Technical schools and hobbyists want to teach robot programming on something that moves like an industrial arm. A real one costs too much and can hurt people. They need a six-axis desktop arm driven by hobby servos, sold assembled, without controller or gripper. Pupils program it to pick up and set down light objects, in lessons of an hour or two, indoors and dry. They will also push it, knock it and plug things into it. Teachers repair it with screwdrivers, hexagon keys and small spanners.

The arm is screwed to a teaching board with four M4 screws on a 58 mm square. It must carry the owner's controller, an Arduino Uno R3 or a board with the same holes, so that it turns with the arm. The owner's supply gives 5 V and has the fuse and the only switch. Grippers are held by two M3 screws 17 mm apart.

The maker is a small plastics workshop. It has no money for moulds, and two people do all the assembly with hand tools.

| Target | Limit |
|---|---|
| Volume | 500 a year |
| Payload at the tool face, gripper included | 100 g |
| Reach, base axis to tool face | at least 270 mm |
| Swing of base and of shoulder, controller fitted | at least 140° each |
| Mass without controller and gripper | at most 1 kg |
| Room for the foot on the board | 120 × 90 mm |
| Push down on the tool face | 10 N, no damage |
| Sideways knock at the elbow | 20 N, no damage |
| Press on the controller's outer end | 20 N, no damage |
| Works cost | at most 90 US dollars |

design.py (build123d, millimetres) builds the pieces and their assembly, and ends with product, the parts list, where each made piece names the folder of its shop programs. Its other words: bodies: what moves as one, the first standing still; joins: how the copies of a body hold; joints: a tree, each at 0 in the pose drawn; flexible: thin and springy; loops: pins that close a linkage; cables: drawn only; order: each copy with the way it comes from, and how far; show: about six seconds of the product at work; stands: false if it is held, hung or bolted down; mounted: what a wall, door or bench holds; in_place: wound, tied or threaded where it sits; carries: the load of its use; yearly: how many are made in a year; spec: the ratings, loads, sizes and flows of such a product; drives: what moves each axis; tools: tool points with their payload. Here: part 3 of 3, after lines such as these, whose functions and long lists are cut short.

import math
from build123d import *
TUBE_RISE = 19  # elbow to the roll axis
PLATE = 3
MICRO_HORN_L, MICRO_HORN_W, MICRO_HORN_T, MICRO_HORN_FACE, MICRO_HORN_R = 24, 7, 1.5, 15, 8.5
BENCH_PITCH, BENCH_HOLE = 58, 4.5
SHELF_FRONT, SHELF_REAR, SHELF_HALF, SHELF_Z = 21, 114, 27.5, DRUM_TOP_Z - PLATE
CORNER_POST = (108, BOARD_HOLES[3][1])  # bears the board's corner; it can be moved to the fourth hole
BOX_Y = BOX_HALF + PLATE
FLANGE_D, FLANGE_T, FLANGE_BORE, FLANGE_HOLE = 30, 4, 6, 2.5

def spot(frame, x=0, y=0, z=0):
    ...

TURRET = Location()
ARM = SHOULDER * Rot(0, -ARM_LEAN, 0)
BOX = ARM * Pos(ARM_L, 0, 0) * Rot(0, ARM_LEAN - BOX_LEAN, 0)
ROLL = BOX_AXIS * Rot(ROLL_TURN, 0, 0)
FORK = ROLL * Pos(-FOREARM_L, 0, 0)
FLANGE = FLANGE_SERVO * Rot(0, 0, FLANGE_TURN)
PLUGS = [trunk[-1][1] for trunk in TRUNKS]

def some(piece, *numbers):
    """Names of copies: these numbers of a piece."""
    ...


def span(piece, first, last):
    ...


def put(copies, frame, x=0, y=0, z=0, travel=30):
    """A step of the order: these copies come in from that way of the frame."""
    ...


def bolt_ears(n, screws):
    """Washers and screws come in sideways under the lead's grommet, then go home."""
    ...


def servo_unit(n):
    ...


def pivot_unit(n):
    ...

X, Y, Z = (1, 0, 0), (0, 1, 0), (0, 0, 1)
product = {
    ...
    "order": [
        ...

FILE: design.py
        {"group": "tube", "steps": [
            {"put": ["Spindle-1"]}, put("Tube-1", ROLL, x=-1), put("Tube screw-1", ROLL, z=1), put("@fork", ROLL, x=-1), put("Fork nut-1", FORK, x=-1, travel=50),
            put(span("Micro spacer", 1, 2), FORK, y=1), put(["Micro case-1", "Micro output-1"], FORK, y=1),
            put(["Pitch front screw-1", "Pitch rear screw-1"], FORK, y=1, travel=40), put("Pitch nut-1", FORK, y=-1),
            put("@horn plate", FORK, y=-1), put("Micro horn screw-1", FORK, y=-1),
            put("@carrier", FORK, y=-1), put(span("Drive plate screw", 1, 2), FORK, y=1, travel=40),
            put("@pivot plate", FORK, y=-1), put(span("Pivot plate screw", 1, 2), FORK, y=-1),
            put("Bearing spacer-1", FORK, y=-1), put("@pivot cheek", FORK, y=-1), put("Lock nut-1", FORK, y=-1), put("Washer-5", FORK, y=-1), put("Fork screw-1", FORK, y=-1),
            put("@flange", FLANGE, z=1), put("Micro horn screw-2", FLANGE, z=1)]},
        {"group": "coupling", "steps": [{"put": ["Servo horn-4"]}, put("Coupling-1", BOX, x=-1), put(span("Coupling screw", 1, 2), BOX, x=-1)]},
        {"group": "servo wall", "steps": [{"put": ["Servo wall-1"]}, put(span("Box nut", 1, 2), BOX, x=-1)]},
        {"group": "rod side", "steps": [
            {"put": ["Elbow rod side-1"]}, put(pivot_unit(3), BOX, y=1), put("Rod washer-2", BOX, y=-1), put("Rod pin-1", BOX, y=-1),
            put("Rod washer-3", BOX, y=1), put("Rod washer-4", BOX, y=1), put("Rod-1", BOX, y=1), put("Rod bush-2", BOX, y=1)]},
        {"group": "plain side", "steps": [{"put": ["Elbow side-1"]}, put(pivot_unit(2), BOX, y=-1)]},
        {"group": "forearm", "steps": [
            {"put": ["Elbow wall-1"]}, put(["Roll bearing inner-1", "Roll bearing outer-1"], BOX, x=1), put(["Roll bearing inner-2", "Roll bearing outer-2"], BOX, x=-1),
            put("@tube", BOX, x=-1, travel=40), put("Snap ring-1", BOX, x=1), put("Port lining-1", ROLL, z=-1), put("@coupling", BOX, x=1),
            put("@rod side", BOX, y=1), put("@servo wall", BOX, y=-1), put("@plain side", BOX, y=-1),
            put(some("Washer", 1, 3), BOX, y=-1), put(some("Washer", 2, 4), BOX, y=1),
            put(["Front box screw-1", "Rear box screw-1"], BOX, y=-1), put(["Front box screw-2", "Rear box screw-2"], BOX, y=1),
            put("Servo doubler-1", BOX, z=1, travel=60), put(servo_unit(4), BOX, x=1),
            put(span("Ear nut", 9, 10), BOX, z=-1), put(span("Ear nut", 11, 12), BOX, x=-1), *bolt_ears(4, span("Long ear screw", 5, 8))]},
        put("@forearm", BOX, z=1, travel=40),
        {"group": "near elbow screw", "steps": [{"put": ["Elbow screw-1"]}, put("Elbow nut-1", BOX, y=1)]}, put("@near elbow screw", BOX, y=-1),
        {"group": "far elbow screw", "steps": [{"put": ["Elbow screw-2"]}, put("Elbow nut-2", BOX, y=-1)]}, put("@far elbow screw", BOX, y=1),
        put("Rod bush-1", TURRET, y=1), put("Rod washer-1", TURRET, y=-1), put("Crank pin-1", TURRET, y=-1),

        *[put(f"Lead coupling-{n}", ARM, z=1) for n in (1, 2, 3)],
        *[put(f"Plug-{n}", PLUGS[n - 1], z=1) for n in range(1, 7)],
        *[{"put": [tie], "in_place": "tied"} for tie in (*span("White tie", 1, 3), "Black tie-1")],
    ],
    "show": [
        {"move": {"base": -45, "shoulder": -85, "elbow": 30, "wrist pitch": -55, "flange roll": -60}, "seconds": 1.5},
        {"move": {"shoulder": -20, "elbow": 45, "wrist pitch": -30}, "seconds": 1},
        {"move": {"base": 70, "forearm roll": 80, "wrist pitch": 40, "flange roll": 70}, "seconds": 1.4},
        {"move": {"shoulder": -100, "elbow": 72, "forearm roll": 5, "wrist pitch": -82, "flange roll": -20}, "seconds": 1.3},
        {"move": {"base": 0, "shoulder": 0, "elbow": 0, "forearm roll": 0, "wrist pitch": 0, "flange roll": 0}, "seconds": 1.4},
    ],
    "carries": [{"on": ["Flange-1"], "newtons": 1}],
    "stands": False,  # it stands by itself when drawn in, but tips at full reach unless its foot is screwed down
    "mounted": ["Foot-1"],
    "spec": {"grams": 750, "volts": 5, "mates": [["Foot-1", f"holes {BENCH_PITCH}"]],
             "loads": [{"on": "Shelf-1", "newtons": 20, "way": [0, 0, -1], "at": [CORNER_POST[0], 0, SHELF_Z + PLATE]},
                       {"on": "Elbow side-1", "newtons": 20, "way": list(Y), "at": spot(BOX, 0, -BOX_Y, TUBE_RISE)},
                       {"on": "Flange-1", "newtons": 10, "way": [0, 0, -1], "at": spot(FLANGE, z=MICRO_HORN_FACE + FLANGE_T)}]},
}
